Hi, the rescue teams we supply want something to send down before they send a diver. What they're after is a tethered inspection ROV: cameras, lights, a gripper, flown from the bank or the boat. It has to work at 200 m in fresh and salt water, make 1 m/s ahead, hold station and move up, down and sideways. The pilot must be able to look anywhere from straight down to straight up, still find things in black water, and judge their size on the screen. The gripper should close round a handle, line or rail of up to 40 mm and carry 3 kg. If the power dies, the vehicle must come up by itself.

The surface case exists already: 300 V DC, 2,400 W at most, down an 8 mm tether. Crews will haul on that tether, so its attachment has to take 1,000 N. Two people carry the vehicle, so keep it under 30 kg. It rides on a van shelf 1.1 m long and 0.5 m wide with 0.4 m of headroom, anywhere from -10 to 50 °C. They repair on the quay, so the electronics must come out with hand tools.

We expect about 40 a year, and the first few are promised to one regional team before the spring floods. It's a mid-priced machine: well above a hobby toy, far below offshore kit, so cost counts but not before reliability. We're a small underwater-equipment workshop. There's no money for tooling unless one piece repeats a couple of hundred times a year, and nobody here can make a weld that holds pressure.

The designer's answer:

## What 200 m, a van shelf and a hauling crew ask for

- Pressure: 200 m is 20 bar, or 2 MPa, on every dry housing.
- Drag: at 1 m/s a front of 0.44 x 0.29 m with a drag coefficient of 1 needs ½ x 1000 x 1² x 0.13 = 65 N, before the tether's drag.
- Recovery: 1,000 N on the tether, which must not reach its electrical plug.
- Making: no pressure-tight welds, and a mould only for a piece needed about 200 times a year.

## Two dry tubes on either side of the lift thrusters

| Choice | Taken | Alternative | Why the alternative loses |
|---|---|---|---|
| Dry hull | two 90 mm tubes, 530 long | one tube of equal volume, 127 mm across | It needs the middle, where two 88 mm lift ducts already fill most of the 196 mm between the blocks |
| Thrusters | four low ones, two lifting | eight | Two more at 12 A and 24 V add 576 W to a peak of 1,872 W; the supply gives 2,400 |
| Shaft sealing | magnetic coupling | rotary seal on the 8 mm shaft | It would rub at 2 m/s under 20 bar |
| Looking up and down | whole head tilts | cameras tilt inside domes | Lamps and lasers would not follow the view |
| Frame | polypropylene sheet | aluminium sheet | Three times the weight at equal thickness, and PP floats |

The tubes' axes lie high, 235 mm above the skids' soles, in plastic blocks filled with foam; the frame and its ballast hang low. The centre of buoyancy lies an estimated 18 mm above the centre of mass. That rights the vehicle with up to 27 x 9.81 x 0.018 = 5 N m.

## Keeping 20 bar out

The tube's wall is 3 mm, and 2.75 mm where the caps seal. Hoop stress there is 2 x 90 / (2 x 2.75) = 33 MPa, against a yield stress of about 275. As a long tube it would buckle at 2 x 69,000 / 0.91 x (3/87)³ = 6.2 MPa, three times the load. The caps plug in with two O-rings each, so nothing is welded.

The main window is 16.5 mm thick at its middle and sees 1.26 x 2 x 38.5² / 16.5² = 14 MPa, a fifth of acrylic's short-time strength. The thrusters' acetal cups have 2 mm walls: 2 x 27 / (2 x 2) = 13.5 MPa, where acetal yields near 65. The control box's 6 mm walls span at most 68 mm: 2 x 68² / (2 x 6²) = 128 MPa, under half of what the aluminium bears.

## Six thrusters that push level

Each motor gives 0.45 N m at 4,800 rpm, or 226 W, for an estimated 43 N. An eight-pole magnet drives the propeller through the closed cup. The coupling slips at an estimated 1.2 N m, 2.5 times the 0.48 N m that the motor gives at its driver's limit of 12 A, so it lets go only when weed stops the blades abruptly. Bushes on both sides of the magnet carry the propeller, and its axle's collar takes the forward thrust.

All four lower thrusters toe in by 20°, for sway and yaw. The fore pair pushes under the centre of mass, so the aft pair's line rises 20° to pass over it. The lift pair is raked 22°; with the fore pair holding station, it heaves without pitching.

Running level, the aft pair gives 2 x 43 x cos²20° = 76 N and the fore pair, at half thrust, 40 N. The lift pair takes back about 10 N, which leaves 106 N.

## A head that looks up, down and through murk

A colour camera, a low-light camera, two lamps and two lasers tilt together. The laser spots lie 106 mm apart and give the scale. A scanning sonar ahead of the deck works where no camera can.

The geared motor gives 2.5 N m. A head of 2.7 kg with its centre 60 mm off the axis would need 1.6 N m in air. A pin in an arc slot of the cheek stops it at straight up and straight down. At its current limit the motor gives up to 3.8 N m; the M5 screw that locks the axle then presses on the cheek with about 5 MPa.

## Wrist and jaws

Water pushes on the wrist's 20 mm seal with 2 x 314 = 630 N, a fifth of the static rating of its 6003 bearing. The wrist motor gives 1.5 N m; 3 kg hanging 26 mm off axis needs 0.8 N m, plus seal friction, still to be measured at 20 bar.

The grip motor's screw pulls with 350 N rated and 800 N at most, and locks itself. Opening at depth must overcome 2 x 78.5 = 157 N of water on the rod. At the limit each jaw presses with about 55 N. By friction of 0.25 that holds 2 x 55 x 0.25 = 27 N, just under 3 kg. A full load therefore needs a handle or line inside the shut loop, which is 52 mm wide between the teeth.

## Taking the tether's pull

The tether's eye hangs on a wire bail whose legs point at their pins. A straight pull puts 1,000 / (2 cos 40°) = 653 N in each leg, or 17 MPa in its M8 x 1 thread. At the bail's tip the wire lies 5.7 mm inside the legs' line, and bends by 653 x 5.7 / 50.3 = 74 MPa. A pull from ahead, over the control box's lid, would bend 6 mm wire to an estimated 940 MPa, with no margin, so the bail is 8 mm thick: 940 x (6/8)³ = 397 MPa. Its eyes are 12 mm high round their threads, and swing past the deck's rear edge with 1.6 mm to spare. Their tongues are only 8 mm wide, as wider forks would have thinner prongs. Aluminium arms spread the pull to the plastic posts. A slanting pull puts up to 740 N upward on one arm, and its nearer screw then carries 740 x 120 / 74 = 1,200 N: 5.1 MPa over 15 mm of thread in PP, which yields in shear near 17. Hard-drawn wire would soften at a weld, so its eyes are screwed on and its cross wire is held by ferrules.

## Making 40 a year

| Pieces | Material | Process |
|---|---|---|
| Side plates, cheeks, posts, deck, bars | PP | routed |
| Skids | HDPE | routed |
| Float blocks | PP | milled |
| Cores, deck float; noses | rigid foam | milled; turned |
| Float tubes | aluminium 6061-T6 | sawn and bored |
| Caps, cans, camera housings, barrel | aluminium 6061-T6 | turned |
| Control box and lids | aluminium 6061-T6 | milled |
| Trays, hangers, brackets | aluminium 5052-H32 | laser-cut, bent |
| Windows | acrylic | turned, polished |
| Ducts | PP-GF30 | moulded |
| Propellers | PA12 | powder-printed, bored |
| Separating cups, seal bush | acetal | turned |
| Push rod | phosphor bronze | turned |
| Head plates, jaw levers | stainless 316 | laser-cut, reamed |
| Bail | hard-drawn stainless spring wire | bent |

The duct alone gets a mould: 6 x 40 = 240 a year. The propellers come in two hands, 120 of each, and the thrusters' other made pieces are turned. The duct parts at its collar's foot, has 0.6° of draft, and needs one slide. Sheet parts keep their holes square to a face or an edge, for simple jigs.

Motors, bearings, converters, drivers, cameras, sonar, connectors and seals are bought.

## Leads, assembly and the quay

Each tube holds a 1,200 W converter, three thruster drivers and a drive board on one tray. Its stern cap has three sockets of different sizes, so no plug fits the wrong one. Clips and ties keep the leads off the ducts.

The two halves, each with block, tube and two thrusters, close on the camera head's journals. Then come the thruster wall, lift thrusters, deck, bail and leads, then the lower frame with the gripper, and last the tether's eye is cast and its plug fitted. For service, the three plugs and two screws come off and the stern cap slides out with its tray.

## Check against the brief

- 200 m, fresh and salt water: to be tested. The sections worked out above hold by calculation, and zinc anodes protect the tubes. Motor cans, camera head and control box have none, so their coats need a salt-water test. Sonar, lasers, box connectors and tether plug are listed without a depth rating, and must be ordered with one.
- 1 m/s: 106 N against 65 N; to be tested with the tether out.
- Station, up, down and sideways: to be tested; 76 N of heave, but only 26 N of sway (estimates). A cross current is its weak side: on a flank of 0.9 x 0.3 m, 26 N holds against about 0.4 m/s. How strong a cross current must it bear? Above 0.4 m/s it needs more toe-in, or another thruster with all drivers' limits set lower.
- Straight down to straight up: partly missed. The head turns the full 180°, but straight down the bow bar and the gripper hide part of the view. A small fixed camera must look down from the front of the bow bar, clear of the gripper; its lens, place and lead have to be worked out.
- Black water and size: to be tested. Sonar and lasers are fitted, but the control box partly shades the sonar astern, and straight down the port laser falls on the gripper, so there is no scale there. The added camera needs two lasers of its own, and a lamp, as the bow bar shades the ground below it from the head's lamps.
- 40 mm grip: met, 52 mm.
- 3 kg: held only by a handle or line, and the vehicle then hangs about 60° bow down and comes up on the tether. It carries about 1 kg of steel level. Missed as a swimming load. Is it enough that 3 kg comes up on the tether, or must the vehicle swim with it?
- Rises without power: only with empty jaws, by about 3 N in fresh water, to be trimmed in a tank. That leaves out the tether's weight in water, which must be measured and borne by floats on it. The parts that this list adds can use up those 3 N, so more foam must bear them. The jaws stay locked, so a heavier load must be hauled up: missed there. A capacitor in the port tube must open them when the power dies, but only under water; its size has to be worked out, and a power cut then costs the load.
- 2,400 W: met with a tether of up to 5 ohm, out and back. All six motors at their peak of 15 A would exceed it, so the drivers' limits are set to 12 A. Six drivers at that limit and two boards at 3 A take 1,872 W at 24 V, or about 2,080 W with 90% efficiency, which leaves 320 W for the tether's loss. At 2,400 / 300 = 8 A that is 320 / 8² = 5 ohm. The tether's resistance is still to be measured; if it is higher, the drivers' limits must be set lower.
- 1,000 N: holds by calculation. From the side, where 6 mm wire would bend to an estimated 520 MPa, the bail bends to 520 x (6/8)³ = 219 MPa; from ahead, over the control box's lid, to 397, where such wire breaks above 1,000. To be tested.
- Under 30 kg: met as drawn, 27 kg. What this list adds, foam included, must weigh less than the 3 kg left.
- Shelf: met, 0.92 x 0.44 x 0.34 m with leads, shut jaws and the head at its highest.
- -10 to 50 °C: block and tube differ by 2.0 mm over 30 K; the stern screw's slot allows 2.5 mm. Met there; the other joints are to be tested.
- Quay repair: met for the tubes' electronics. A thruster or the camera head is harder, as their leads share moulded plugs with others. That stays open: each needs an in-line plug of its own, not in the model yet.
- Mid price: not costed. Parts and hours have to be added up first.
- Before the spring floods: not shown. Delivery times of the duct's mould and the bought parts must be set against the promised date.

The model below still has jaws that stay shut without power, and no camera, lamp or lasers fixed to look down, no in-line plugs for thrusters and camera head, nor the foam to bear what is added. All of these must be put right before the first vehicle goes to a team.

design.py (build123d, millimetres) builds the pieces and their assembly, and ends with product, the parts list, where each made piece names the folder of its shop programs. Its other words: bodies: what moves as one, the first standing still; joins: how the copies of a body hold; joints: a tree, each at 0 in the pose drawn; stops: copies that meet at the end of a range; loops: pins that close a linkage; couples: gears, screws, belts and cables; cables: drawn only; order: each copy with the way it comes from, and how far; show: about six seconds of the product at work; yearly: how many are made in a year; spec: the ratings, loads, sizes and flows of such a product; drives: what moves each axis; tools: tool points with their payload; balances: it walks, flies, swims or balances. Part 1 of 4:

FILE: design.py
"""Tethered inspection ROV: two float tubes on an open plastic frame, six magnetically coupled thrusters, a tilting camera head and a gripper."""
from collections import defaultdict, namedtuple
from functools import cache
from math import asin, atan, atan2, cos, degrees, hypot, pi, radians, sin, tan

from build123d import *


# ---------------------------------------------------------------- sizes (x forward, y to port, z up)
SIDES = (-1, 1)  # starboard, port
PLATE, EDGE_R = 15, 3  # frame sheet and its rounded edges
CLEAR = {3: 3.4, 4: 4.5, 5: 5.5, 6: 6.6}
PITCH = {3: 0.5, 4: 0.7, 5: 0.8, 6: 1, 8: 1}  # the bail's M8 is a fine thread
SINK = 2.24  # ISO 10642 head, in diameters
FRAME_TAP = 16.5  # blind M5 threads in the frame
N7 = 0.01  # what a bearing's seat is under its size

TUBE_D, TUBE_WALL, TUBE_L, TUBE_Y, TUBE_Z = 90, 3, 530, 148, 235
CAP_SEAT, CAP_RIM, CAP_SPIGOT, CAP_FLOOR, CAP_ROOM = 84.5, 2.5, 32, 13, 72  # inside sizes
CAP_RELIEF, RELIEF_L = 86, 13  # the O-rings pass the screw holes without touching, and are squeezed only beyond them
PRY_AT, PRY_GAP = 43.1, 1.2  # two slots under the stern cap's rim
CAP_GROOVES, CAP_GROOVE_W, CAP_SCREW = (17, 24), 3.9, 8
NOSE_PILOT = (24, 6)
GLAND_THREAD, GLAND_L, GLAND_H = 10, 8, 12  # M10 x 1 penetrators
Socket = namedtuple("Socket", "up out thread bore lock flats length")  # its place on the stern cap; the plug's nut has the lock thread and the flats
SOCKETS = {"Power": Socket(26, 0, 10, 6, 12, 15, 22), "Device": Socket(-2, 26, 16, 12.5, 18, 22, 26), "Thruster": Socket(-2, -26, 16, 12.5, 22, 27, 26)}  # no plug fits another's socket
HULL_HEX, HULL_TOP, HULL_NUT, CORE_CIRCLE = 5, 12, 16, 3.2  # ends of a socket's hexagon, of its lock thread and of the nut; the radius on which a plug's three leads lie
VENT, WET, EARTH = (20, -21), (0, 0), (12.5, 5.2)  # test plug, immersion switch and earth screw of each stern cap
ANODE, ANODE_AT, ANODE_SCREW, PROBE, PROBE_AT = (12, 32, 5), -33, 11, (4.5, 8, 10), 38.7  # zinc anodes, and a leak probe at the bottom of each tube

BLOCK_W, BLOCK_Z, BLOCK_H, BLOCK_BOW = 100, 135, 75, 337
BLOCK_IN, BLOCK_OUT, BLOCK_TOP = TUBE_Y - BLOCK_W / 2, TUBE_Y + BLOCK_W / 2, BLOCK_Z + BLOCK_H
NOSE_X = TUBE_L / 2 + CAP_RIM
SEAM = (2, 0.8)  # width and depth of the seam in each block, under the root of the nose
HOLD_X, HOLD_SEAT, HOLD_WELL = TUBE_L / 2 - CAP_SCREW, 162.5, 13  # screws that pull each tube into its saddle
HOLD_SLOT, HOLD_NOTCH = 11, 16.5  # a block grows more than its tube: the stern screw slides in a slot, and its well is a notch in the stern face
CORE_X = {"Stern": (-247, -166), "Mid": (-154, 247), "Bow": (267, 332)}  # foam fills each block from below, up to its tube
CORE_W, CORE_H, CORE_R, CORE_GRIP, CORE_PLAY, LOBE, PAD = 90, 71, 8.5, 0.3, 0.5, 12, (40, 98)
FLOAT_TAIL, FLOAT_TIP, FLOAT_BACK, FLOAT_W, FLOAT_GAP = (-140, 156), 6, -76, 154, 2  # foam under the deck; its thin tail lies above the aft jets
FLOAT_SCREW, FLOAT_GRIP = (-32, 20), 32.5

FRAME_X = 5  # middle of the lower frame
SIDE_L, SIDE_Z, SIDE_TOP, RAIL_LOW, RAIL_HIGH = 540, 18, 160, 45, 142
STRUT_TOP, STRUT_FOOT = (141, 226), (40, 132)  # inner and outer edge of a strut at each rail
SIDE_SCREWS = [(s * x, z) for s in SIDES for x, z in ((30, 151), (117, 151), (165, 142.5), (210, 151))]
SKID_L, SKID_W, SKID_H, SKID_R, SKID_WELL, SKID_SEAT = 590, 30, 22, 6, 10, 8
SKID_SCREWS = (-200, -85, 85, 200)
BAR_Z = SKID_H + PLATE / 2
BARS = {"Stern bar": (-241, 48, 12), "Mid bar": (0, 84, 26), "Bow bar": (241, 48, 12)}  # place, width, screws off its middle
MID_NOTCH, MID_BULGE = (-34, 48, 74), (-70, 60, 90)  # the mid bar bends aft round the lift jets: x of each edge, half width there and at its root
WEB_X = FRAME_X - 165  # here each block has a rib
POST_SCREWS = [(x, z) for x in (-54, -24) for z in (152, 197)]
HANGER_T, HANGER_L, HANGER_W, HANGER_H, HANGER_SCREW = 3, 48, 42, 30, (13, 22)  # an angle on each block carries its aft thruster
CLIP_W, CLIP_T, CLIP_FOOT, CLIP_REACH, LANE, LANES = 10, 1.6, 3, 8, 5.4, 6  # a clip holds six cables side by side, next to its screw
CLIP_STERN, CLIP_WEB, CLIP_LOBE, TIE_AT, TIE_TURN, AFT_TIE_TURN = (-256, 135), (WEB_X, 145), (POST_SCREWS[0][0], 104), 100, 50, 125
LOOP_D, LOOP_T, LOOP_REACH = 6.2, 1.2, 12  # a P-clip's bore, its band, and from its screw to the cable
HARNESS_CLIPS, HARNESS_CLIP_Z, CHEEK_CLIP, SHELF_CLIP = (-255, WEB_X, 50, 122), 203, (178, 205.5), (75, -LOOP_REACH)  # P-clips on the starboard block and cheek, and between the lift ducts
WEIGHT_L, WEIGHT_W, WEIGHT_H, WEIGHT_Y, WEIGHT_SCREW = 60, 40, 4, 155, 16
BRACKET_T, BRACKET_L, BRACKET_W, BRACKET_NECK, BRACKET_H, BRACKET_SCREW, BOW_LAMP_UP = 3, 34, 58, 44, 62, 16, 45  # a fixed lamp stands on each trim weight
BALLAST_L, BALLAST_W, BALLAST_H, BALLAST_Y, BALLAST_SCREWS = 220, 47, 12, -52, (-99, -33, 33, 99)  # under the stern bar, against the weight of head and gripper

CHEEK_TOP, CHEEK_LOW, CHEEK_TIP = 212, 137, 447
CHEEK_SCREWS = [(x, z) for x in (212, 318) for z in (152, 197)]
POST_T, POST_X, POST_BROW, ARM_T = 20, (-66, 32), 205, 10  # a post's brow reaches forward over the wall
DECK_Z, DECK_T, DECK_HALF, DECK_REAR, DECK_WING, DECK_TONGUE = 238, 10, 93, -72, 42, 53
DECK_SCREW_X, DECK_SCREW_Y, SHELF_SCREW_Y, SHELF_T = (-42, 22), 85, 61, 8
WALL_W, WALL_H, WALL_SCREW_DOWN, SONAR_WAY, SONAR_WAY_Z = 195, 56, (12, 44), 10, 216  # the wall hangs under the lift propellers' plane; the sonar's lead is laid into an open groove
WALL_SCREW_Y = BLOCK_IN - POST_T / 2

BOX_X, BOX_L, BOX_W, BOX_H, LID_T = 18, 124, 98, 38, 13
BOX_Z = DECK_Z + DECK_T + BOX_H / 2
WAIST_L, WAIST_W, WAIST_R, WAIST_TOOL = 66, 92, 8, 8  # straight length, width, top edge, corners
BOX_HOLES = [(i * 48, j * 41) for i in SIDES for j in SIDES]
BOX_ROOM, LID_SEAL, LID_GROOVE = (68, 26), (74, 32), (2.6, 1.5)
LID_SCREWS = [(i * 43.5, j * 13.5) for i in SIDES for j in SIDES]
LID_NOTCH_D, LID_NOTCH_H, LID_NOTCHES = 14, 6, [(i * 45.5, j * 15.5) for i in SIDES for j in SIDES]  # the screw heads lie in the lids' corners
SOCKET_Y, SOCKET_THREAD, SOCKET_L, SENSOR_Y = 23, 14, 46, 27
SHEET_T, SHEET_L, SHEET_W, SHEET_Z, SHEET_NECK, SHEET_LIP, SHEET_SCREW = 1.5, 121, 54, -10.5, 22, 19, (5.5, 13)  # board carrier
CONTROL_X, CONTROL_BOARD, COMPASS_X, COMPASS = 56, (70, 52), 107, 26
CONTROL_PLUGS = {"bus": (-26, -11), "sonar": (-26, 11), "compass": (30, 7), "depth": (30, -7)}
BOARD_T, BOARD_R, BOARD_INSET = 1.6, 2, 4
SONAR_X, SONAR_D, SONAR_H, SONAR_SCREW_R = 131, 74, 54, 26

TRAY_T, TRAY_L, TRAY_W, TRAY_Z, TRAY_NECK, TRAY_LIP, TRAY_SCREW = 3, 470, 74, -12, 30, 19, (9, 13.5)
STRIP_X, STRIP_LEG, STRIP_T, STRIP_SQUEEZE, STRIP_LEAD = (40, 340), 3, 1.2, 0.6, (12, 1.5)  # soft edge strips lead the tray's heat into the tube
CONVERTER_X, CONVERTER, CONVERTER_SCREWS = 135, (150, 61, 24), (70, 25)
DRIVER_X, DRIVER, DRIVER_SCREW = (245, 275, 305), (26, 48, 14), 29
DRIVE_X, DRIVE_BOARD, MODEM_X, STANDOFF = 372, (84, 60), 445, 8
DRIVE_PLUGS = {"supply": (-35, 12), "pulses": (-36, -9), "device": (10, 22), "box": (10, -22), "modem": (36, -9), "lamp": (26, -22), "leak": (28.5, 22), "wet": (37, 12)}

DUCT_D, DUCT_L, PROP_D, PROP_PITCH, BLADES, HUB_D = 88, 56, 76, 70, 3, 40
FOOT, FOOT_GRIP, FOOT_WELL = 49, 11, 10  # axis to mounting face; plastic under each foot screw's head, and the well over it
FOOT_W, FOOT_SCREWS = 23, [(y, z) for y in (-7, 7) for z in (30, 48)]
PARTING, DRAFT, COLLAR_D, CAN_NECK, CAN_SEAT, EAR_Y = 24, 0.6, 50.4, 44, 44.6, 5.3  # the collar clamps on a taper, up against the can's step
LOCK_Y, LOCK_Z, LOCK_PAD = 26.6, 48, 9  # a screw through a pad of the collar into the can's web takes the motor's torque
CAN_D, CAN_AFT, CAN_STEP, CAN_END, CUP_MOUTH, CAP_MOUTH, CONE_L = 48, 25, 54, 112, 31, 43, 12
STATOR_D, STATOR_Z, STATOR_L, MAGNET_L, MAGNET_D = 40, 58, 36, 14, 36
CUP_D, MAGNET_GAP, HUB_FRONT, WEAR_D, WEAR_SEAT, WEAR_Z = 27, 1, 19, 30, 27.5, 14.6  # the propeller's front bush runs on a steel sleeve, so that its bearings lie on both sides of the magnet
WEAR_PLAY = 0.25  # of which the bush, swelling by 2 % in water, takes 0.12
WEAR_FLANGE, CUP_RIM, CUP_PLUG, CUP_SCREW_R = 47, 2.5, 12, 19  # three screws draw the flanges of sleeve and cup, each so thick, on to the can
MOTOR_BEARINGS, CUP_END, CUP_NOSE, CAP_FLATS = (39, 52), -18.5, 15, (32, 6)
AXLE_D, THRUST_FACE, AXLE_L, AXLE_THREAD, AXLE_SHANK, CROSS_PIN, CROSS_PIN_Z = 8, -20, 12, 9, 11, (2.5, 14), -14
BUSH_SEATS, BOND = (THRUST_FACE - 1.2, THRUST_FACE - AXLE_L + 1.2), 0.05  # a flanged bush takes the thrust each way; room for glue in the bored hub
FORE, AFT, TOE_IN, AFT_RISE = (10, 142), (-220, 83, 88), 20, 20  # port duct centres
LIFT_X, LIFT_Y, LIFT_Z, LIFT_RAKE, LIFT_LEAN = 68, 48.7, 176, 22, 12  # their tops lean forward and outward, to blow between box, sonar and tube

TILT_X, TILT_Z, TILT = 256, 195, 40
TILT_TUBE_D, TILT_BORE, TILT_TUBE_L, FLANGE_D, FLANGE_W, FLAT, JOURNAL = 64, 58, 116, 72, 22, 33, 12
CHEEK_AT, THRUST_T, HEAD_PLAY = BLOCK_IN - PLATE - TILT_TUBE_L / 2, 1.5, 0.5  # a thrust washer at each cheek
BOSS_END = CHEEK_AT - THRUST_T
FLANGE_SCREW_Y, FLANGE_SCREW_Z, HARNESS_SCREW_Y, TILT_GLAND_Y = 69, 9, 75.5, 67
STOP_R, STOP_PIN, STOP_DEPTH, STOP_SLOT = 25, (5, 24), 10, 7.4  # a pin in the drive cap runs in a slot of the cheek, from straight down to straight up
SPLITTER, SPLITTER_ROOM, SPLITTER_WAY, TAG_STRIP = (20, 159, 14), (14, 134, 11), 8, (5, 126, 7.5)
TILT_MOTOR_SCREWS = [(23.5 * cos(radians(a)), 23.5 * sin(radians(a))) for a in (30, 150, 270)]
GEARBOX_SCREWS = [(14 * cos(radians(a)), 14 * sin(radians(a))) for a in range(0, 360, 90)]  # M3 on 28, as 36 mm gear motors have them
MOUNT_D, MOUNT_T, GEARBOX_PILOT, GEARBOX_SHAFT, TILT_MOTOR_L = 54, 5, 22, (8, 20), 90
CARRIER_T = 5
Eye = namedtuple("Eye", "d length floor glass aperture bezel up gland")
MAIN = Eye(84, 62, 12, 10, 62, 92, 32, 26)
MONO = Eye(56, 44, 12, 8, 36, 62, -58, 16)
LAMP = Eye(32, 36, 10, 5, 24, 38, -46, 0)
EYE_WALL, LIP, WINDOW_SPIGOT, LAMP_Y, GLAND_ROOM = 4, 2, 6.5, 52, 18
LAMP_SCREWS, LAMP_WELL = [(0, -12.5), (0, 12.5)], (16, 4)  # the well under the LED takes its wires
MAIN_SCREWS, MONO_SCREWS = [(26 * cos(radians(a)), 26 * sin(radians(a))) for a in (60, 180, 300)], [(0, -17), (0, 17)]
MAIN_MODULE_SCREWS, MONO_MODULE_SCREWS = [(0, -30), (0, 30)], [(-9, -16), (-9, 16)]
STRAP_AT, STRAP_T, STRAP_D, STRAP_LUG, STRAP_SCREW_Y, SADDLE_LOW = 74, 12, 94, -31, 42, -53
LASER_Y, LASER_UP, LASER_D, LASER_L, LASER_AT, LASER_WALL = 53, 53, 18, 50, 55, (3, 6)

GRIP_X, GRIP_Y, GRIP_Z, BARREL_D = 415, 58, 62, 44  # front of the spindle
BARREL_FRONT, BARREL_REAR, BARREL_MOUTH, BARREL_BORE, BARREL_WALL = -52, -255, 37, 34, (-185, -181)  # inside
COLLAR, FLATS_L, FLATS = -28, 18, 23
WRIST_BEARINGS, SLEEVE_END, SPINDLE_END, GRIP_MOTOR, SCREW_L = (-48, -65), -161, -75, (-93, 22, 56), 24
ROD_D, ROD_COLLAR, ROD_SEAL, TANG, STROKE, OVERTRAVEL = 10, 14, -25, 4.6, 10, 4.5  # the collar stops on the spindle when open, and on the motor's face when the blades have crossed
ROD_REAR = GRIP_MOTOR[0] + OVERTRAVEL
GUIDE_D, GUIDE_R, GUIDE_L, TAIL_FLATS = 2, 15.7, 115, (36, 2)  # the slip ring's notch is set on a guide rod at the barrel's mouth
WRIST_MOTOR_SCREW, WRIST_PILOT, WRIST_SHAFT, KEY, WIRE_R = 10, 12, 6, (2, 4), 14.7
KEYWAY_W = KEY[0] + 0.06  # a sliding fit, D10, as the hub finds its key blind
SLEEVE_SCREWS, HUB_SCREW = (-70, -102, -114), -155
PIVOT, ROD_PIN_X, ROD_PIN, HEAD_SCREW = (20, 17), 15, (5, 22), (-9, 11)
LEVER_T, LEVER_W, BLADE_T, SPACER_L, JAW_TIP, TEETH = 3, 14, 5, 6.5, 175, 14
JAW_SCREWS = [(42 + 12 * k, 22.5 + 3 * k) for k in range(3)]
CLAMP_X, CLAMP_L, CLAMP_W, CLAMP_EAR, CLAMP_SCREW = FRAME_X + 241, 30, 72, 9, (8, 31)

BAIL_X, BAIL_Z, BAIL_D, BAIL_RISE, BAIL_TOE, BAIL_R, BAIL_CROSS = -88, DECK_Z - ARM_T / 2, 8, 13, 40, 16, 60
BAIL_EYE, BAIL_EYE_W, BAIL_NECK, BAIL_PIN, ARM_END, ARM_FORK = 12, 8, 9.5, 6, 7, (13, 8.8)  # each eye lies in a fork, on a pin in double shear
BAIL_EYE_L, BAIL_THREAD = 31, 10  # along the leg, from the pin to the eye's end; the leg's thread in it
CROSS_DROP, CROSS_TAIL, FERRULE_D, FERRULE_L = 8.5, 28, 12, 18  # the cross wire's ends lie under the legs, each in a pressed ferrule, as hard wire can't be welded
TETHER_D, TETHER_PULL, THIMBLE_R, LINK_X, LINK_POSE = 8, 1000, 15, 73, (-22, 12, -30)
THIMBLE_GAP, THIMBLE_LEG, LEG_Y, SEIZING_AT, SEIZING_L, SEIZING_RIB = 65, 14, 4.5, 31.5, 32, 4
PLUG_AT, PLUG_D, PLUG_L, PLUG_LEADS = (-292, 89, 185), 28, 120, (10.4, 8)  # a 300 V lead to each tube is moulded into its foot

# ---------------------------------------------------------------- features that many pieces share
Bore = namedtuple("Bore", "at way d depth tap tap_depth pitch sink ream", defaults=(0, 0, 0, 0, False))
UP, DOWN = (0, 0, 1), (0, 0, -1)
PLUG, MOUTH = 14, 16


def clear(at, way, m, depth, sink=False):
    return Bore(at, way, CLEAR[m], depth, sink=SINK * m * sink)


def tapped(at, way, m, length, through=0, pitch=0):
    pitch = pitch or PITCH[m]
    return Bore(at, way, round(m - pitch, 1), through or length + 2 * pitch, m, length, pitch)


def tapped_through(at, way, m, thickness, pitch=0):
    return tapped(at, way, m, thickness, thickness, pitch)


def reamed(at, way, d, depth):
    return Bore(at, way, d, depth, ream=True)


def section(points):
    """Half section of a turned piece from (diameter, z); a third number is the radius of an arc that ends there."""
    with BuildSketch(Plane.XZ, mode=Mode.PRIVATE) as sketch:
        with BuildLine():
            for a, b in zip(points, points[1:] + points[:1]):
                ends = (a[0] / 2, a[1]), (b[0] / 2, b[1])
                RadiusArc(*ends, b[2]) if len(b) > 2 else Line(*ends)
        make_face()
    return sketch.sketch


def outline(points):
    """A flat outline from corners (x, y, radius)."""
    with BuildSketch(mode=Mode.PRIVATE) as sketch:
        Polygon(*[p[:2] for p in points], align=None)
        for x, y, r in points:
            if r:
                fillet(sketch.vertices().sort_by_distance((x, y, 0))[0], r)
    face = sketch.sketch.face()
    return Sketch([face if face.normal_at().Z > 0 else -face])


def both(points, axis="y"):
    """The corners and their mirror images about an axis, in order round the outline."""
    return points + [(-x, y, r) if axis == "y" else (x, -y, r) for x, y, r in points[::-1]]


def drills(bores):
    """What the drills, taps and countersinks take away."""
    tools = []
    for b in bores:
        mouth = [(b.sink, 0), (b.d, (b.sink - b.d) / 2)] if b.sink else [(b.tap, 0), (b.tap, b.tap_depth), (b.d, b.tap_depth)] if b.tap else [(b.d, 0)]
        rest = [(b.d, b.depth)] * (b.depth > b.tap_depth) + [(0, b.depth + 0.3 * b.d)]
        rim = Wire.make_polygon([(d / 2, 0, z) for d, z in [(0, 0)] + mouth + rest])
        tools.append(Solid.revolve(Face(rim), 360, Axis.Z).moved(spot(b.at, b.way)))
    return tools


def spot(at, way=UP, across=None):
    return Plane(at, x_dir=across, z_dir=way).location


def mouth(d, z, way):
    """Sealing bore with a lead-in, then a thread of d - 1 x 1 and its relief."""
    return [(a, z + way * b) for a, b in ((d + 1.2, 0), (d, 1.2), (d, 7), (d - 1, 7.5), (d - 1, 14), (d - 0.7, 14), (d - 0.7, MOUTH))]


def seal_groove(d, z, way):
    """Groove for an O-ring of 2 mm cord that seals in a bore of d; z is its middle."""
    return [(d - 0.1, z - way * 1.4), (d - 3, z - way * 1.4), (d - 3, z + way * 1.4), (d - 0.1, z + way * 1.4)]


def plug(d, z, way):
    """What screws into a mouth, from its shoulder on."""
    tail = ((d - 0.1, 6.3), (d - 2.6, 6.3), (d - 2.6, 8.3), (d - 1, 8.3), (d - 1, PLUG - 0.7), (d - 2.4, PLUG))
    return [(d - 0.1, z)] + seal_groove(d, z + way * 3.6, way) + [(a, z + way * b) for a, b in tail]


def thread(male, d, pitch, a, b):
    ends = [[0, 0, e] if isinstance(e, (int, float)) else list(e) for e in (a, b)]
    return {"male": male, "d": d, "pitch": pitch, "from": ends[0], "to": ends[1]}


def mouth_thread(d, z, way):
    return thread(False, d - 1, 1, z + way * 7.5, z + way * 14)


def plug_thread(d, z, way):
    return thread(True, d - 1, 1, z + way * PLUG, z + way * 8.3)


def turned(points, bores=()):
    with BuildPart() as part:
        revolve(section(points), Axis.Z)
        if bores:
            add(drills(bores), mode=Mode.SUBTRACT)
    return part.part


def ring(outside, inside, z0, z1):
    return turned([(inside, z0), (outside, z0), (outside, z1), (inside, z1)])


def routed(face, thickness, bores, edge=0, seats=()):
    """A plate with rounded edges, holes and counterbores (x, y, diameter, depth from the top)."""
    with BuildPart() as plate:
        extrude(face, thickness, dir=UP)
        if edge:
            fillet(plate.edges().group_by(Axis.Z)[0] + plate.edges().group_by(Axis.Z)[-1], edge)
        for x, y, d, depth in seats:
            with Locations((x, y, thickness)):
                Cylinder(d / 2, 2 * depth, mode=Mode.SUBTRACT)
        if bores:
            add(drills(bores), mode=Mode.SUBTRACT)
    return plate.part


def oblong(length, width, r):
    return outline([(i * length / 2, j * width / 2, r) for i, j in ((1, -1), (1, 1), (-1, 1), (-1, -1))])


def corners(size, x=0):
    return [(x + i * (size[0] / 2 - BOARD_INSET), j * (size[1] / 2 - BOARD_INSET)) for i in SIDES for j in SIDES]


AFT_PLANE = Pos(AFT[0], 0, AFT[2]) * Rot(0, -AFT_RISE, 0)
LIFT_PLANE = Pos(LIFT_X, 0, LIFT_Z) * Rot(0, LIFT_RAKE, 0)


def toed_in(side, at):
    return spot(at, (cos(radians(TOE_IN)), -side * sin(radians(TOE_IN)), 0), UP)


def fore_thruster(side):
    return toed_in(side, (FORE[0], side * FORE[1], BLOCK_Z - FOOT))


def aft_thruster(side):
    """Its line rises to pass over the centre of mass, as the fore thruster's passes under it: their shares of the thrust set the pitch."""
    return AFT_PLANE * toed_in(side, (0, side * AFT[1], 0))


def hanger_frame(side):
    """Over the middle of the aft thruster's foot, with x inboard from the block."""
    middle = sum(z for _, z in FOOT_SCREWS) / 4
    return AFT_PLANE * spot((middle * cos(radians(TOE_IN)), side * BLOCK_IN, FOOT), UP, (0, -side, 0))


def lift_thruster(side):
    """Raked, its line crosses the fore thrusters' under the centre of mass: with them holding station, it heaves without pitching."""
    return LIFT_PLANE * spot((0, side * LIFT_Y, 0), (0, -side * sin(radians(LIFT_LEAN)), -cos(radians(LIFT_LEAN))), (-1, 0, 0))


def behind_wall(up, gap=0):
    """x and z of a point on the wall's rear face, or gap behind it; up runs along the wall from its top."""
    p = (LIFT_PLANE * Pos(-FOOT - PLATE - gap, 0, up)).position
    return p.X, p.Z


def wall_reach(z, gap=0):
    """How far up along the wall that point lies at the height z."""
    return (z - behind_wall(0, gap)[1]) / cos(radians(LIFT_RAKE))


def foot_holes(thruster):
    return [(thruster * Pos(FOOT, y, z)).position for y, z in FOOT_SCREWS]


# ---------------------------------------------------------------- frame
SIDE_BORES = [clear((x, z, PLATE), DOWN, 5, PLATE, True) for x, z in SIDE_SCREWS + [(x + s * off, BAR_Z) for x, _, off in BARS.values() for s in SIDES]]
SIDE_BORES += [tapped((x, SIDE_Z, PLATE / 2), (0, 1, 0), 5, FRAME_TAP) for x in SKID_SCREWS]


def side_face():
    end = SIDE_L / 2
    rim = both([(end, SIDE_Z, 4), (end, RAIL_LOW - 3, 4), (STRUT_FOOT[1], RAIL_LOW - 3, 12), (STRUT_TOP[1], RAIL_HIGH, 25), (end, RAIL_HIGH, 4), (end, SIDE_TOP, 4)])
    with BuildSketch() as face:
        add(outline(rim))
        add(outline(both([(STRUT_FOOT[0], RAIL_LOW, 25), (STRUT_TOP[0], RAIL_HIGH, 16)])), mode=Mode.SUBTRACT)
    return face.sketch


def make_side_plate():
    return routed(side_face(), PLATE, SIDE_BORES, EDGE_R)


SKID_BORES = [clear((x, 0, 0), UP, 5, SKID_H) for x in SKID_SCREWS]
SKID_GROOVE = (SIDE_L + 8, PLATE + 0.4, 4)


def make_skid():
    with BuildPart() as skid:
        with BuildSketch():
            SlotOverall(SKID_L, SKID_W)
        extrude(amount=SKID_H)
        fillet(skid.edges().group_by(Axis.Z)[0] + skid.edges().group_by(Axis.Z)[-1], SKID_R)
        extrude(Pos(0, 0, SIDE_Z) * oblong(*SKID_GROOVE), SKID_H, mode=Mode.SUBTRACT)
        with Locations(*[(x, 0, 0) for x in SKID_SCREWS]):
            Cylinder(SKID_WELL / 2, 2 * SKID_SEAT, mode=Mode.SUBTRACT)
        add(drills(SKID_BORES), mode=Mode.SUBTRACT)
    return skid.part


def bar_face(name):
    if name != "Mid bar":
        return oblong(BARS[name][1], 2 * BLOCK_OUT, 1)
    half, (notch, floor, mouth_y), (bulge, back, root) = BARS[name][1] / 2, MID_NOTCH, MID_BULGE
    return outline(both([(notch, floor, 15), (half, mouth_y, 8), (half, BLOCK_OUT, 1), (-half, BLOCK_OUT, 1), (-half, root, 15), (bulge, back, 15)], "x"))


def bar_bores(name):
    bores = [tapped((i * BARS[name][2], s * BLOCK_OUT, PLATE / 2), (0, -s, 0), 5, FRAME_TAP) for i in SIDES for s in SIDES]
    if name == "Bow bar":
        bores += [tapped_through((0, s * WEIGHT_Y + i * WEIGHT_SCREW, PLATE), DOWN, 5, PLATE) for i in SIDES for s in SIDES]
        bores += [clear((i * CLAMP_SCREW[0], GRIP_Y + j * CLAMP_SCREW[1], PLATE), DOWN, 4, PLATE) for i in SIDES for j in SIDES]
    if name == "Stern bar":
        bores += [tapped((0, BALLAST_Y + y, 0), UP, 4, 9.5) for y in BALLAST_SCREWS]
    return bores


def make_stern_bar():
    return routed(bar_face("Stern bar"), PLATE, bar_bores("Stern bar"))


def make_mid_bar():
    return routed(bar_face("Mid bar"), PLATE, bar_bores("Mid bar"))


def make_bow_bar():
    return routed(bar_face("Bow bar"), PLATE, bar_bores("Bow bar"))


WEIGHT_BORES = [clear((0, s * WEIGHT_SCREW, WEIGHT_H), DOWN, 5, WEIGHT_H) for s in SIDES]
BALLAST_BORES = [clear((0, y, 0), UP, 4, BALLAST_H, True) for y in BALLAST_SCREWS]


def flat_bar(length, width, height, bores):
    with BuildPart() as weight:
        Box(width, length, height, align=(Align.CENTER, Align.CENTER, Align.MIN))
        add(drills(bores), mode=Mode.SUBTRACT)
    return weight.part


def make_trim_weight():
    return flat_bar(WEIGHT_L, WEIGHT_W, WEIGHT_H, WEIGHT_BORES)


def make_ballast_bar():
    return flat_bar(BALLAST_L, BALLAST_W, BALLAST_H, BALLAST_BORES)


BRACKET_BORES = [clear((BRACKET_SCREW, s * WEIGHT_SCREW, BRACKET_T), DOWN, 5, BRACKET_T) for s in SIDES] + [Bore((0, 0, BOW_LAMP_UP), (1, 0, 0), GLAND_ROOM, BRACKET_T)]
BRACKET_BORES += [clear((0, y, BOW_LAMP_UP + x), (1, 0, 0), 3, BRACKET_T) for x, y in LAMP_SCREWS]


def make_lamp_bracket():
    return lipped(BRACKET_T, BRACKET_L, BRACKET_W, BRACKET_NECK, BRACKET_H, BRACKET_BORES)


def block_bores(side):
    """Holes of a float block, whose origin lies under the tube's middle. The screws in its sides go on into the foam, and stake it."""
    out, half = (0, side, 0), BLOCK_W / 2
    bores = [tapped_through((FRAME_X + x, side * half, z - BLOCK_Z), (0, -side, 0), 5, LOBE + 1) for x, z in SIDE_SCREWS if FRAME_X + x != WEB_X]
    bores += [tapped_through((x, -side * half, z - BLOCK_Z), out, 5, LOBE + 1) for x, z in CHEEK_SCREWS + POST_SCREWS]
    bores += [tapped((WEB_X, side * half, z - BLOCK_Z), (0, -side, 0), 5, FRAME_TAP) for x, z in SIDE_SCREWS if FRAME_X + x == WEB_X]
    bores += [tapped_through((p.X, -side * half, p.Z - BLOCK_Z), out, 5, LOBE + 1) for p in hanger_holes(side)]
    bores += [tapped((x, side * (y - TUBE_Y), 0), UP, 4, 10.5) for x, y in (CLIP_STERN, CLIP_WEB, CLIP_LOBE)]
    bores += [clear((HOLD_X, 0, 0), UP, 6, BLOCK_H - 15)]
    return bores + [clear((x, y, 0), UP, 4, FOOT_GRIP + 1) for x, y in block_wells(side)]


HARNESS_HOLES = [(x, BLOCK_W / 2, HARNESS_CLIP_Z - BLOCK_Z) for x in HARNESS_CLIPS]  # in the starboard block only; the last lies in a lobe
HARNESS_BORES = [tapped(at, (0, -1, 0), 4, 10) for at in HARNESS_HOLES[:-1]] + [tapped_through(HARNESS_HOLES[-1], (0, -1, 0), 4, LOBE + 1)]


def hanger_holes(side):
    return [(hanger_frame(side) * Pos(0, s * HANGER_SCREW[0], HANGER_SCREW[1])).position for s in SIDES]


def block_wells(side):
    return [(p.X, p.Y - side * TUBE_Y) for p in foot_holes(fore_thruster(side))]


def block_face():
    return Pos((BLOCK_BOW - TUBE_L / 2) / 2, 0) * oblong(BLOCK_BOW + TUBE_L / 2, BLOCK_W, 3)


def hold_slot():
    with BuildSketch(mode=Mode.PRIVATE) as face:
        with Locations((-HOLD_X, 0)):
            SlotOverall(HOLD_SLOT, CLEAR[6])
    return face.sketch


def hold_notch():
    with BuildSketch(mode=Mode.PRIVATE) as face:
        with Locations((-TUBE_L / 2, 0)):
            SlotOverall(2 * HOLD_NOTCH, HOLD_WELL)
    return face.sketch


@cache
def core_pocket(name):
    """The port block's. It leaves a lobe of plastic round each screw, and a pad for the fore thruster; the end pockets are symmetric."""
    (rear, front), half = CORE_X[name], BLOCK_W / 2
    inner = [x for x, _ in CHEEK_SCREWS + POST_SCREWS] + [round(p.X) for p in hanger_holes(1)] + list(HARNESS_CLIPS)
    screws = [(FRAME_X + x, half) for x, _ in SIDE_SCREWS] + [(x, -half) for x in inner]
    lobes = {(x, s * y) for x, y in screws if rear < x < front for s in ((1,) if name == "Mid" else SIDES)}
    with BuildSketch(mode=Mode.PRIVATE) as face:
        with Locations(((rear + front) / 2, 0)):
            Rectangle(front - rear - 2 * CORE_R, CORE_W - 2 * CORE_R)
        with Locations(*sorted(lobes)):
            Circle(LOBE + CORE_R, mode=Mode.SUBTRACT)
        with Locations((sum(x for x, _ in block_wells(1)) / 4, -half)):
            RectangleRounded(PAD[0] + 2 * CORE_R, PAD[1] + 2 * CORE_R, 2 * CORE_R + 1, mode=Mode.SUBTRACT)
        offset(amount=CORE_R)
    return face.sketch


def saddle(play=0):
    """The room that the tube and its nose take in a block."""
    axis, r = TUBE_Z - BLOCK_Z, TUBE_D / 2 + play
    return spot((0, 0, axis), (1, 0, 0), UP) * turned([(0, -TUBE_L), (2 * r, -TUBE_L), (2 * r, NOSE_X), (0, NOSE_X + r, -r)])


@cache
def make_port_block():
    with BuildPart() as block:
        extrude(block_face(), BLOCK_H)
        add(saddle(), mode=Mode.SUBTRACT)
        for name in CORE_X:
            extrude(core_pocket(name), CORE_H, dir=UP, mode=Mode.SUBTRACT)
        with Locations((HOLD_X, 0, 0)):
            Cylinder(HOLD_WELL / 2, 2 * (HOLD_SEAT - BLOCK_Z), mode=Mode.SUBTRACT)
        extrude(hold_notch(), HOLD_SEAT - BLOCK_Z, dir=UP, mode=Mode.SUBTRACT)
        extrude(hold_slot(), BLOCK_H, dir=UP, mode=Mode.SUBTRACT)
        with Locations(*[(x, y, FOOT_GRIP + BLOCK_H / 2) for x, y in block_wells(1)]):
            Cylinder(FOOT_WELL / 2, BLOCK_H, mode=Mode.SUBTRACT)
        with Locations((NOSE_X, BLOCK_W / 2, BLOCK_H / 2)):
            Box(SEAM[0], 2 * SEAM[1], BLOCK_H, mode=Mode.SUBTRACT)
        add(drills(block_bores(1)), mode=Mode.SUBTRACT)
    return block.part


def make_starboard_block():
    with BuildPart() as block:
        add(mirror(make_port_block(), Plane.XZ, mode=Mode.PRIVATE))
        add(drills(HARNESS_BORES), mode=Mode.SUBTRACT)
    return block.part


def core_face(name):
    return offset(core_pocket(name), CORE_GRIP, mode=Mode.PRIVATE)


def core(name):
    with BuildPart() as foam:
        extrude(core_face(name), CORE_H, dir=UP)
        add(saddle(CORE_PLAY), mode=Mode.SUBTRACT)
    return foam.part


def make_stern_core():
    return core("Stern")


def make_bow_core():
    return core("Bow")


def make_port_core():
    return core("Mid")


def make_starboard_core():
    with BuildPart() as foam:
        add(mirror(core("Mid"), Plane.XZ, mode=Mode.PRIVATE))
    return foam.part


FLOAT_TOP, FLOAT_WELL = DECK_Z - SHELF_T, 16
FLOAT_SCREWS = [(FLOAT_SCREW[0], s * FLOAT_SCREW[1]) for s in SIDES]
FLOAT_BORES = [clear((x, y, FLOAT_TOP), DOWN, 4, FLOAT_GRIP) for x, y in FLOAT_SCREWS]
FLOAT_SEATS = [(BOX_X + x, y, 12, 7) for x, y in BOX_HOLES if x < 0] + [(0, s * SHELF_SCREW_Y, 12, 9) for s in SIDES]
FLOAT_GROOVE = (SONAR_WAY, FLOAT_TOP - SONAR_WAY_Z + SONAR_WAY / 2)
FLOAT_SECTION = [FLOAT_TAIL, behind_wall(-WALL_H, FLOAT_GAP), behind_wall(wall_reach(FLOAT_TOP, FLOAT_GAP), FLOAT_GAP), (FLOAT_BACK, FLOAT_TOP), (FLOAT_TAIL[0], FLOAT_TAIL[1] + FLOAT_TIP)]


def make_deck_float():  # a fairing too: astern, the aft jets only graze its underside, which leads them under the wall
    with BuildPart() as foam:
        with BuildSketch(Plane.XZ):
            Polygon(*FLOAT_SECTION, align=None)
        extrude(amount=FLOAT_W / 2, both=True)
        for x, y, d, depth in FLOAT_SEATS:
            with Locations((x, y, FLOAT_TOP)):
                Cylinder(d / 2, 2 * depth, mode=Mode.SUBTRACT)
        with Locations(*FLOAT_SCREWS):
            Cylinder(FLOAT_WELL / 2, 2 * (FLOAT_TOP - FLOAT_GRIP), mode=Mode.SUBTRACT)
        with Locations((0, 0, FLOAT_TOP)):
            Box(2 * FLOAT_W, FLOAT_GROOVE[0], 2 * FLOAT_GROOVE[1], mode=Mode.SUBTRACT)
        add(drills(FLOAT_BORES), mode=Mode.SUBTRACT)
    return foam.part


CHEEK_BORES = [clear((x, z, PLATE), DOWN, 5, PLATE) for x, z in CHEEK_SCREWS] + [reamed((TILT_X, TILT_Z, PLATE), DOWN, JOURNAL, PLATE)]
CHEEK_BORES += [Bore((TILT_X, CHEEK_TOP, PLATE / 2), (0, -1, 0), 5, 31), tapped_through((*CHEEK_CLIP, PLATE), DOWN, 4, PLATE)]


def cheek_face():
    with BuildSketch() as face:
        add(outline([(160, CHEEK_LOW, 4), (300, CHEEK_LOW, 100), (396, 150, 15), (CHEEK_TIP + 8, CHEEK_TOP, 7), (171, CHEEK_TOP, 4), (171, 199, 4), (200, 199, 12), (196, 150, 12), (160, 150, 4)]))
        add(outline([(336, 166, 7), (380, 168, 7), (410, 196, 5), (336, 196, 7)]), mode=Mode.SUBTRACT)
        short = 2 * degrees(asin((STOP_SLOT - STOP_PIN[0]) / 4 / STOP_R))
        SlotArc(Edge.make_circle(STOP_R, Plane((TILT_X, TILT_Z, 0)), 180 + short, 360 - short), STOP_SLOT, mode=Mode.SUBTRACT)
    return face.sketch


def make_cheek():
    return routed(cheek_face(), PLATE, CHEEK_BORES, EDGE_R)


def post_face():
    """The wall lies on its slanted edge."""
    (rear, front), top = POST_X, DECK_Z - ARM_T
    return outline([(rear, BLOCK_Z, 1), (*behind_wall(wall_reach(BLOCK_Z)), 1), (*behind_wall(wall_reach(POST_BROW)), 5.5), (front, POST_BROW, 1), (front, top, 1), (rear, top, 1)])


def post_bores(side):
    """The post's top face looks to starboard."""
    across, rake = POST_T / 2 + side * (WALL_SCREW_Y - DECK_SCREW_Y), radians(LIFT_RAKE)
    bores = [clear((x, z, POST_T), DOWN, 5, POST_T) for x, z in POST_SCREWS]
    bores += [tapped((x, DECK_Z - ARM_T, across), (0, -1, 0), 5, FRAME_TAP) for x in DECK_SCREW_X]
    return bores + [tapped((*behind_wall(-down), POST_T / 2), (-cos(rake), sin(rake), 0), 5, FRAME_TAP) for down in WALL_SCREW_DOWN]


def make_port_post():
    return routed(post_face(), POST_T, post_bores(1))


def make_starboard_post():
    return routed(post_face(), POST_T, post_bores(-1))


def hanger_bores(side):
    feet = [(hanger_frame(side).inverse() * Pos(p)).position for p in foot_holes(aft_thruster(side))]
    return [clear((p.X, p.Y, HANGER_T), DOWN, 4, HANGER_T) for p in feet] + [clear((0, s * HANGER_SCREW[0], HANGER_SCREW[1]), (1, 0, 0), 5, HANGER_T) for s in SIDES]


def make_port_hanger():
    return lipped(HANGER_T, HANGER_L, HANGER_W, HANGER_W, HANGER_H, hanger_bores(1))


def make_starboard_hanger():
    with BuildPart() as hanger:
        add(mirror(make_port_hanger(), Plane.XZ, mode=Mode.PRIVATE))
    return hanger.part


WALL_FEET = [(p.Y, p.Z) for s in SIDES for p in foot_holes(LIFT_PLANE.inverse() * lift_thruster(s))]
WALL_SEATS = [(y, z, 9, PLATE - FOOT_GRIP) for y, z in WALL_FEET]
WALL_SCREWS = [(s * WALL_SCREW_Y, -down) for s in SIDES for down in WALL_SCREW_DOWN]
WALL_BORES = [clear((y, z, PLATE), DOWN, 4, PLATE) for y, z in WALL_FEET] + [clear((y, z, PLATE), DOWN, 5, PLATE) for y, z in WALL_SCREWS]


def wall_face():
    return Pos(0, -WALL_H / 2) * oblong(WALL_W, WALL_H, 3)


def make_thruster_wall():
    return routed(wall_face(), PLATE, WALL_BORES, seats=WALL_SEATS)


DECK_BORES = [clear((x, s * y, DECK_T), DOWN, 5, DECK_T, True) for s in SIDES for x, y in [(x, DECK_SCREW_Y) for x in DECK_SCREW_X] + [(0, SHELF_SCREW_Y)]]
DECK_BORES += [clear((BOX_X + x, y, DECK_T), DOWN, 5, DECK_T) for x, y in BOX_HOLES]
DECK_BORES += [tapped_through((x, y, DECK_T), DOWN, 4, DECK_T) for x, y in FLOAT_SCREWS]


def deck_face():
    nose = BOX_X + BOX_L / 2 + LID_T
    return outline(both([(nose, DECK_TONGUE, 6), (DECK_WING, DECK_TONGUE, 10), (DECK_WING, DECK_HALF, 5), (DECK_REAR, DECK_HALF, 3), (DECK_REAR, 75, 3), (-56, 73, 6), (-56, 56, 6), (DECK_REAR, 50, 5)], "x"))


def make_deck():
    return routed(deck_face(), DECK_T, DECK_BORES)


SONAR_SCREWS = [(SONAR_SCREW_R * cos(radians(a)), SONAR_SCREW_R * sin(radians(a))) for a in (60, 180, 300)]
SONAR_CAP_SCREWS = [((SONAR_D / 2 - 5.5) * cos(radians(a)), (SONAR_D / 2 - 5.5) * sin(radians(a))) for a in range(0, 360, 60)]
SHELF_BORES = [clear((BOX_X + x, y, SHELF_T), DOWN, 5, SHELF_T) for x, y in BOX_HOLES] + [clear((0, s * SHELF_SCREW_Y, SHELF_T), DOWN, 5, SHELF_T) for s in SIDES]
SHELF_BORES += [clear((x, y, SHELF_T), DOWN, 4, SHELF_T) for x, y in FLOAT_SCREWS]
SHELF_BORES += [clear((SONAR_X + x, y, SHELF_T), DOWN, 4, SHELF_T) for x, y in SONAR_SCREWS] + [tapped_through((*SHELF_CLIP, SHELF_T), DOWN, 4, SHELF_T)]


def shelf_face():
    """Over the lift thrusters it keeps under deck and sonar."""
    slot = [(SONAR_X - 8, 8, 7), (SONAR_X + 28, 8, 3)]
    return outline(both(slot + [(SONAR_X + 22, 30, 6), (SONAR_X - 2, 30, 10), (100, 18, 20), (80, 22, 10), (74, 49, 6), (30, 52, 10), (14, 72, 8), (-14, 72, 8), (-42, 52, 8)], "x"))


def make_sonar_shelf():
    return routed(shelf_face(), SHELF_T, SHELF_BORES)


# ---------------------------------------------------------------- float tubes (local x is up)
TUBE_BORE = TUBE_D - 2 * TUBE_WALL
TUBE_END = [(TUBE_BORE, TUBE_L / 2 - 35), (CAP_SEAT, TUBE_L / 2 - 34), (CAP_SEAT, TUBE_L / 2 - RELIEF_L - 2.5), (CAP_RELIEF, TUBE_L / 2 - RELIEF_L), (CAP_RELIEF, TUBE_L / 2 - 0.8), (CAP_RELIEF + 0.6, TUBE_L / 2), (TUBE_D, TUBE_L / 2)]
TUBE = TUBE_END + [(d, -z) for d, z in TUBE_END[::-1]]
TUBE_BORES = [clear((TUBE_D / 2, 0, s * HOLD_X), (-1, 0, 0), 3, 4, True) for s in SIDES] + [clear((-TUBE_D / 2, 0, s * HOLD_X), (1, 0, 0), 6, 4) for s in SIDES]


def make_float_tube():
    return turned(TUBE, TUBE_BORES)


CAP_LAND, CAP_ROOT, CAP_PILOT = CAP_SEAT - 0.1, CAP_SEAT - 5, CAP_RELIEF - 0.1

CAP_BODY = [(0, -CAP_FLOOR), (CAP_ROOM, -CAP_FLOOR), (CAP_ROOM, -CAP_SPIGOT), (CAP_LAND - 1.4, -CAP_SPIGOT), (CAP_LAND, 1.5 - CAP_SPIGOT)]
CAP_BODY += [p for g in CAP_GROOVES[::-1] for p in ((CAP_LAND, -g - CAP_GROOVE_W), (CAP_ROOT, -g - CAP_GROOVE_W), (CAP_ROOT, -g), (CAP_LAND, -g))]
CAP_BODY += [(CAP_LAND, -RELIEF_L), (CAP_PILOT, 1 - RELIEF_L), (CAP_PILOT, 0), (TUBE_D, 0), (TUBE_D, CAP_RIM - 0.5), (TUBE_D - 1, CAP_RIM)]
PILOT_TOP = CAP_RIM + NOSE_PILOT[1]
BOW_CAP = [(0, -3), (54, -3), (54, -CAP_FLOOR)] + CAP_BODY[1:] + [(NOSE_PILOT[0] - 0.1, CAP_RIM), (NOSE_PILOT[0] - 0.1, PILOT_TOP - 1), (NOSE_PILOT[0] - 2, PILOT_TOP), (0, PILOT_TOP)]
STERN_CAP = CAP_BODY + [(0, CAP_RIM)]
CAP_BORES = [tapped((CAP_PILOT / 2, 0, -CAP_SCREW), (-1, 0, 0), 3, 7), tapped((-CAP_PILOT / 2, 0, -CAP_SCREW), (1, 0, 0), 6, 10.5)]
STERN_CAP_HOLES = [(size.up, size.out, size.thread) for size in SOCKETS.values()] + [(*at, GLAND_THREAD) for at in (VENT, WET)]
STERN_CAP_BORES = CAP_BORES + [tapped((x, y, CAP_RIM), DOWN, m, 10, CAP_RIM + CAP_FLOOR, 1) for x, y, m in STERN_CAP_HOLES]
STERN_CAP_BORES += [tapped((ANODE_AT, s * ANODE_SCREW, CAP_RIM), DOWN, 4, 8.5) for s in SIDES]
LIP_SCREWS = [(TRAY_Z - TRAY_SCREW[1], s * TRAY_SCREW[0]) for s in SIDES]
STERN_CAP_BORES += [tapped((x, y, -CAP_FLOOR), UP, 4, 8.5) for x, y in LIP_SCREWS + [EARTH]]
NOSE = [(NOSE_PILOT[0], 0), (TUBE_D, 0), (0, TUBE_D / 2, -TUBE_D / 2), (0, NOSE_PILOT[1] + 0.5), (NOSE_PILOT[0], NOSE_PILOT[1] + 0.5)]


def make_bow_cap():
    return turned(BOW_CAP, CAP_BORES)


def make_stern_cap():
    with BuildPart() as cap:
        revolve(section(STERN_CAP), Axis.Z)
        with PolarLocations(PRY_AT + 5, 2, 90):
            Box(10, TUBE_D, 2 * PRY_GAP, mode=Mode.SUBTRACT)
        add(drills(STERN_CAP_BORES), mode=Mode.SUBTRACT)
    return cap.part


def make_nose():
    return turned(NOSE)


def lipped_face(t, length, width, neck, start):
    """Plan of a tray, from start to its front end."""
    shoulder = [(8 * t, width / 2, 3), (8 * t, neck / 2, t)] if neck < width else []
    return outline(both([(length, width / 2, 4), *shoulder, (start, neck / 2, 0)], "x"))


def lipped(t, length, width, neck, lip, bores):
    """A tray on z = 0 whose rear end is bent up, inside radius t, to a lip on x = 0."""
    with BuildPart() as tray:
        with BuildSketch(Plane.XZ) as side:
            Polygon((0, 0), (3 * t, 0), (3 * t, t), (t, t), (t, lip), (0, lip), align=None)
            fillet(side.vertices().sort_by_distance((0, 0, 0))[0], 2 * t)
            fillet(side.vertices().sort_by_distance((t, t, 0))[0], t)
        extrude(amount=neck / 2, both=True)
        extrude(lipped_face(t, length, width, neck, 3 * t), t)
        add(drills(bores), mode=Mode.SUBTRACT)
    return tray.part


CONVERTER_FEET = [(i * CONVERTER_SCREWS[0], j * CONVERTER_SCREWS[1]) for i in SIDES for j in SIDES]
TRAY_TAPS = [(CONVERTER_X + x, y) for x, y in CONVERTER_FEET] + [(x, s * DRIVER_SCREW) for x in (*DRIVER_X, MODEM_X) for s in SIDES]
TRAY_BORES = [tapped_through((x, y, 0), UP, 3, TRAY_T) for x, y in TRAY_TAPS] + [reamed((x, y, 0), UP, 4.2, TRAY_T) for x, y in corners(DRIVE_BOARD, DRIVE_X)]
TRAY_BORES += [clear((0, s * TRAY_SCREW[0], TRAY_SCREW[1]), (1, 0, 0), 4, TRAY_T) for s in SIDES]


def make_tray():  # fitted with its lip down
    return lipped(TRAY_T, TRAY_L, TRAY_W, TRAY_NECK, TRAY_LIP, TRAY_BORES)


def board(size):
    return routed(oblong(*size, BOARD_R), BOARD_T, [Bore((x, y, BOARD_T), DOWN, 3.2, BOARD_T) for x, y in corners(size)])


def make_drive_board():
    return board(DRIVE_BOARD)


def make_control_board():
    return board(CONTROL_BOARD)


# ---------------------------------------------------------------- control box
BOX_BORES = [tapped((x, y, -BOX_H / 2), UP, 5, 14, BOX_H) for x, y in BOX_HOLES]
BOX_BORES += [tapped((s * BOX_L / 2, y, z), (-s, 0, 0), 3, 8) for s in SIDES for y, z in LID_SCREWS]


def make_control_box():
    r, top = WAIST_TOOL / 2, BOX_H / 2
    half = [(0, -top), (r, -top), (r, top - WAIST_R), (r + WAIST_R, top, WAIST_R), (0, top)]
    cutter = section([(2 * p[0], *p[1:]) for p in half])
    with BuildPart() as box:
        Box(BOX_L, BOX_W, BOX_H)
        for s in SIDES:
            y = s * (WAIST_W / 2 + r)
            extrude(Pos(0, y, 0) * Rot(0, 0, -s * 90) * cutter, WAIST_L / 2 - r, both=True, mode=Mode.SUBTRACT)
            for x in (r - WAIST_L / 2, WAIST_L / 2 - r):
                revolve(Pos(x, y, 0) * cutter, Axis((x, y, 0), UP), mode=Mode.SUBTRACT)
        with BuildSketch(Plane.YZ):
            SlotOverall(*BOX_ROOM)
        extrude(amount=BOX_L, both=True, mode=Mode.SUBTRACT)
        add(drills(BOX_BORES), mode=Mode.SUBTRACT)
    return box.part


LID_BORES = [clear((y, z, 0), DOWN, 3, LID_T) for y, z in LID_SCREWS]
REAR_LID_BORES = LID_BORES + [tapped_through((s * SOCKET_Y, 0, 0), DOWN, SOCKET_THREAD, LID_T, 1.5) for s in SIDES]
REAR_LID_BORES += [tapped((s * SHEET_SCREW[0], SHEET_Z + SHEET_SCREW[1], 0), DOWN, 3, 7.5) for s in SIDES]
FRONT_LID_BORES = LID_BORES + [tapped_through((SENSOR_Y, 0, 0), DOWN, GLAND_THREAD, LID_T, 1)]


def lid_groove():
    with BuildSketch(mode=Mode.PRIVATE) as groove:
        SlotOverall(*(s + LID_GROOVE[0] for s in LID_SEAL))
        SlotOverall(*(s - LID_GROOVE[0] for s in LID_SEAL), mode=Mode.SUBTRACT)
    return groove.sketch


def lid(bores):
    """The sealing face is z = 0."""
    with BuildPart() as cover:
        extrude(oblong(BOX_W, BOX_H, 1), -LID_T)
        extrude(lid_groove(), -LID_GROOVE[1], mode=Mode.SUBTRACT)
        with Locations(*[(y, z, -LID_T) for y, z in LID_NOTCHES]):
            Cylinder(LID_NOTCH_D / 2, 2 * LID_NOTCH_H, mode=Mode.SUBTRACT)
        add(drills(bores), mode=Mode.SUBTRACT)
    return cover.part


def make_rear_lid():
    return lid(REAR_LID_BORES)


def make_front_lid():
    return lid(FRONT_LID_BORES)


COMPASS_POSTS = corners((COMPASS, COMPASS), COMPASS_X)[::3]
SHEET_POSTS = corners(CONTROL_BOARD, CONTROL_X) + COMPASS_POSTS
SHEET_BORES = [reamed((x, y, 0), UP, 4.2, SHEET_T) for x, y in SHEET_POSTS] + [clear((0, s * SHEET_SCREW[0], SHEET_SCREW[1]), (1, 0, 0), 3, SHEET_T) for s in SIDES]


def make_board_carrier():
    return lipped(SHEET_T, SHEET_L, SHEET_W, SHEET_NECK, SHEET_LIP, SHEET_BORES)


# ---------------------------------------------------------------- thruster (z runs from the duct to the motor, x to the foot)
CAN = [(CAN_NECK - 0.6, CAN_AFT), (CAN_NECK, CAN_AFT + 0.3), (CAN_SEAT, CAN_STEP), (CAN_D - 1, CAN_STEP), (CAN_D, CAN_STEP + 0.5), (CAN_D, CAN_END)] + mouth(CAP_MOUTH, CAN_END, -1)
CAN += [(STATOR_D, CAN_END - MOUTH), (STATOR_D, STATOR_Z), (36, STATOR_Z), (36, STATOR_Z - 1), (16.6, STATOR_Z - 1), (16 - N7, STATOR_Z - 1.3), (16 - N7, MOTOR_BEARINGS[1]), (13.5, MOTOR_BEARINGS[1])]
CAN += [(13.5, MOTOR_BEARINGS[0] + 5), (16 - N7, MOTOR_BEARINGS[0] + 5), (16 - N7, MOTOR_BEARINGS[0] + 0.3), (16.6, MOTOR_BEARINGS[0])]
CAN += [(CUP_MOUTH, MOTOR_BEARINGS[0]), (CUP_MOUTH, CAN_AFT + 1.2), (CUP_MOUTH + 1.2, CAN_AFT)]
CAN_THREADS = [mouth_thread(CAP_MOUTH, CAN_END, -1)]
CUP_SCREWS, CUP_SHOULDER, WEAR_FACE = [(CUP_SCREW_R * cos(radians(a)), CUP_SCREW_R * sin(radians(a))) for a in (0, 120, 240)], CAN_AFT - CUP_RIM, CAN_AFT - 2 * CUP_RIM
CAN_BORES = [tapped((x, y, CAN_AFT), UP, 3, 8.5) for x, y in CUP_SCREWS] + [tapped((0, CAN_SEAT / 2, LOCK_Z), (0, -1, 0), 4, 9.5)]
MOTOR_CAP = plug(CAP_MOUTH, 0, -1)[::-1] + [(CAN_D, 0), (CAN_D, 2), (22, CONE_L, -20), (GLAND_THREAD, CONE_L), (GLAND_THREAD, CONE_L - GLAND_L), (34, CONE_L - GLAND_L), (34, -PLUG)]
MOTOR_CAP_THREADS = [plug_thread(CAP_MOUTH, 0, -1), thread(False, GLAND_THREAD, 1, CONE_L, CONE_L - GLAND_L)]
CUP = [(0, CUP_END), (CUP_NOSE, CUP_END), (CUP_NOSE, -10.5), (CUP_D, -5), (CUP_D, WEAR_Z - 0.6), (WEAR_SEAT - 0.06, WEAR_Z), (WEAR_SEAT - 0.06, CUP_SHOULDER), (CAN_NECK - 0.2, CUP_SHOULDER), (CAN_NECK - 0.2, CAN_AFT), (CUP_MOUTH - 0.1, CAN_AFT)]
CUP += seal_groove(CUP_MOUTH, CAN_AFT + 3.6, 1) + [(CUP_MOUTH - 0.1, CAN_AFT + CUP_PLUG - 0.7), (CUP_MOUTH - 1.5, CAN_AFT + CUP_PLUG), (23, CAN_AFT + CUP_PLUG), (23, -1), (0, -1)]
CUP_BORES = [reamed((0, 0, CUP_END), UP, AXLE_D, AXLE_SHANK + 0.5), Bore((CUP_NOSE / 2, 0, CROSS_PIN_Z), (-1, 0, 0), CROSS_PIN[0] - 0.05, CUP_NOSE)]
CUP_BORES += [clear((x, y, CUP_SHOULDER), UP, 3, CUP_RIM) for x, y in CUP_SCREWS]
WEAR_SLEEVE = [(WEAR_SEAT, WEAR_Z), (WEAR_D - 0.8, WEAR_Z), (WEAR_D - WEAR_PLAY, WEAR_Z + 0.6), (WEAR_D - WEAR_PLAY, WEAR_FACE), (WEAR_FLANGE - 1, WEAR_FACE), (WEAR_FLANGE, WEAR_FACE + 0.5), (WEAR_FLANGE, CUP_SHOULDER)]
WEAR_SLEEVE += [(WEAR_SEAT + 0.8, CUP_SHOULDER), (WEAR_SEAT, CUP_SHOULDER - 0.4)]
WEAR_BORES = [clear((x, y, WEAR_FACE), UP, 3, CUP_RIM, True) for x, y in CUP_SCREWS]
NUT_SEAT, NUT_WASHER = THRUST_FACE - AXLE_L, 1.2
STUB_END, STUB_TOP = NUT_SEAT - AXLE_THREAD, CUP_END + AXLE_SHANK
STUB = [(0, STUB_END), (3.8, STUB_END), (5, STUB_END + 0.6), (5, NUT_SEAT - 1.6), (3.9, NUT_SEAT - 1.6), (3.9, NUT_SEAT), (AXLE_D - 0.6, NUT_SEAT), (AXLE_D - 0.04, NUT_SEAT + 0.3), (AXLE_D - 0.04, THRUST_FACE)]
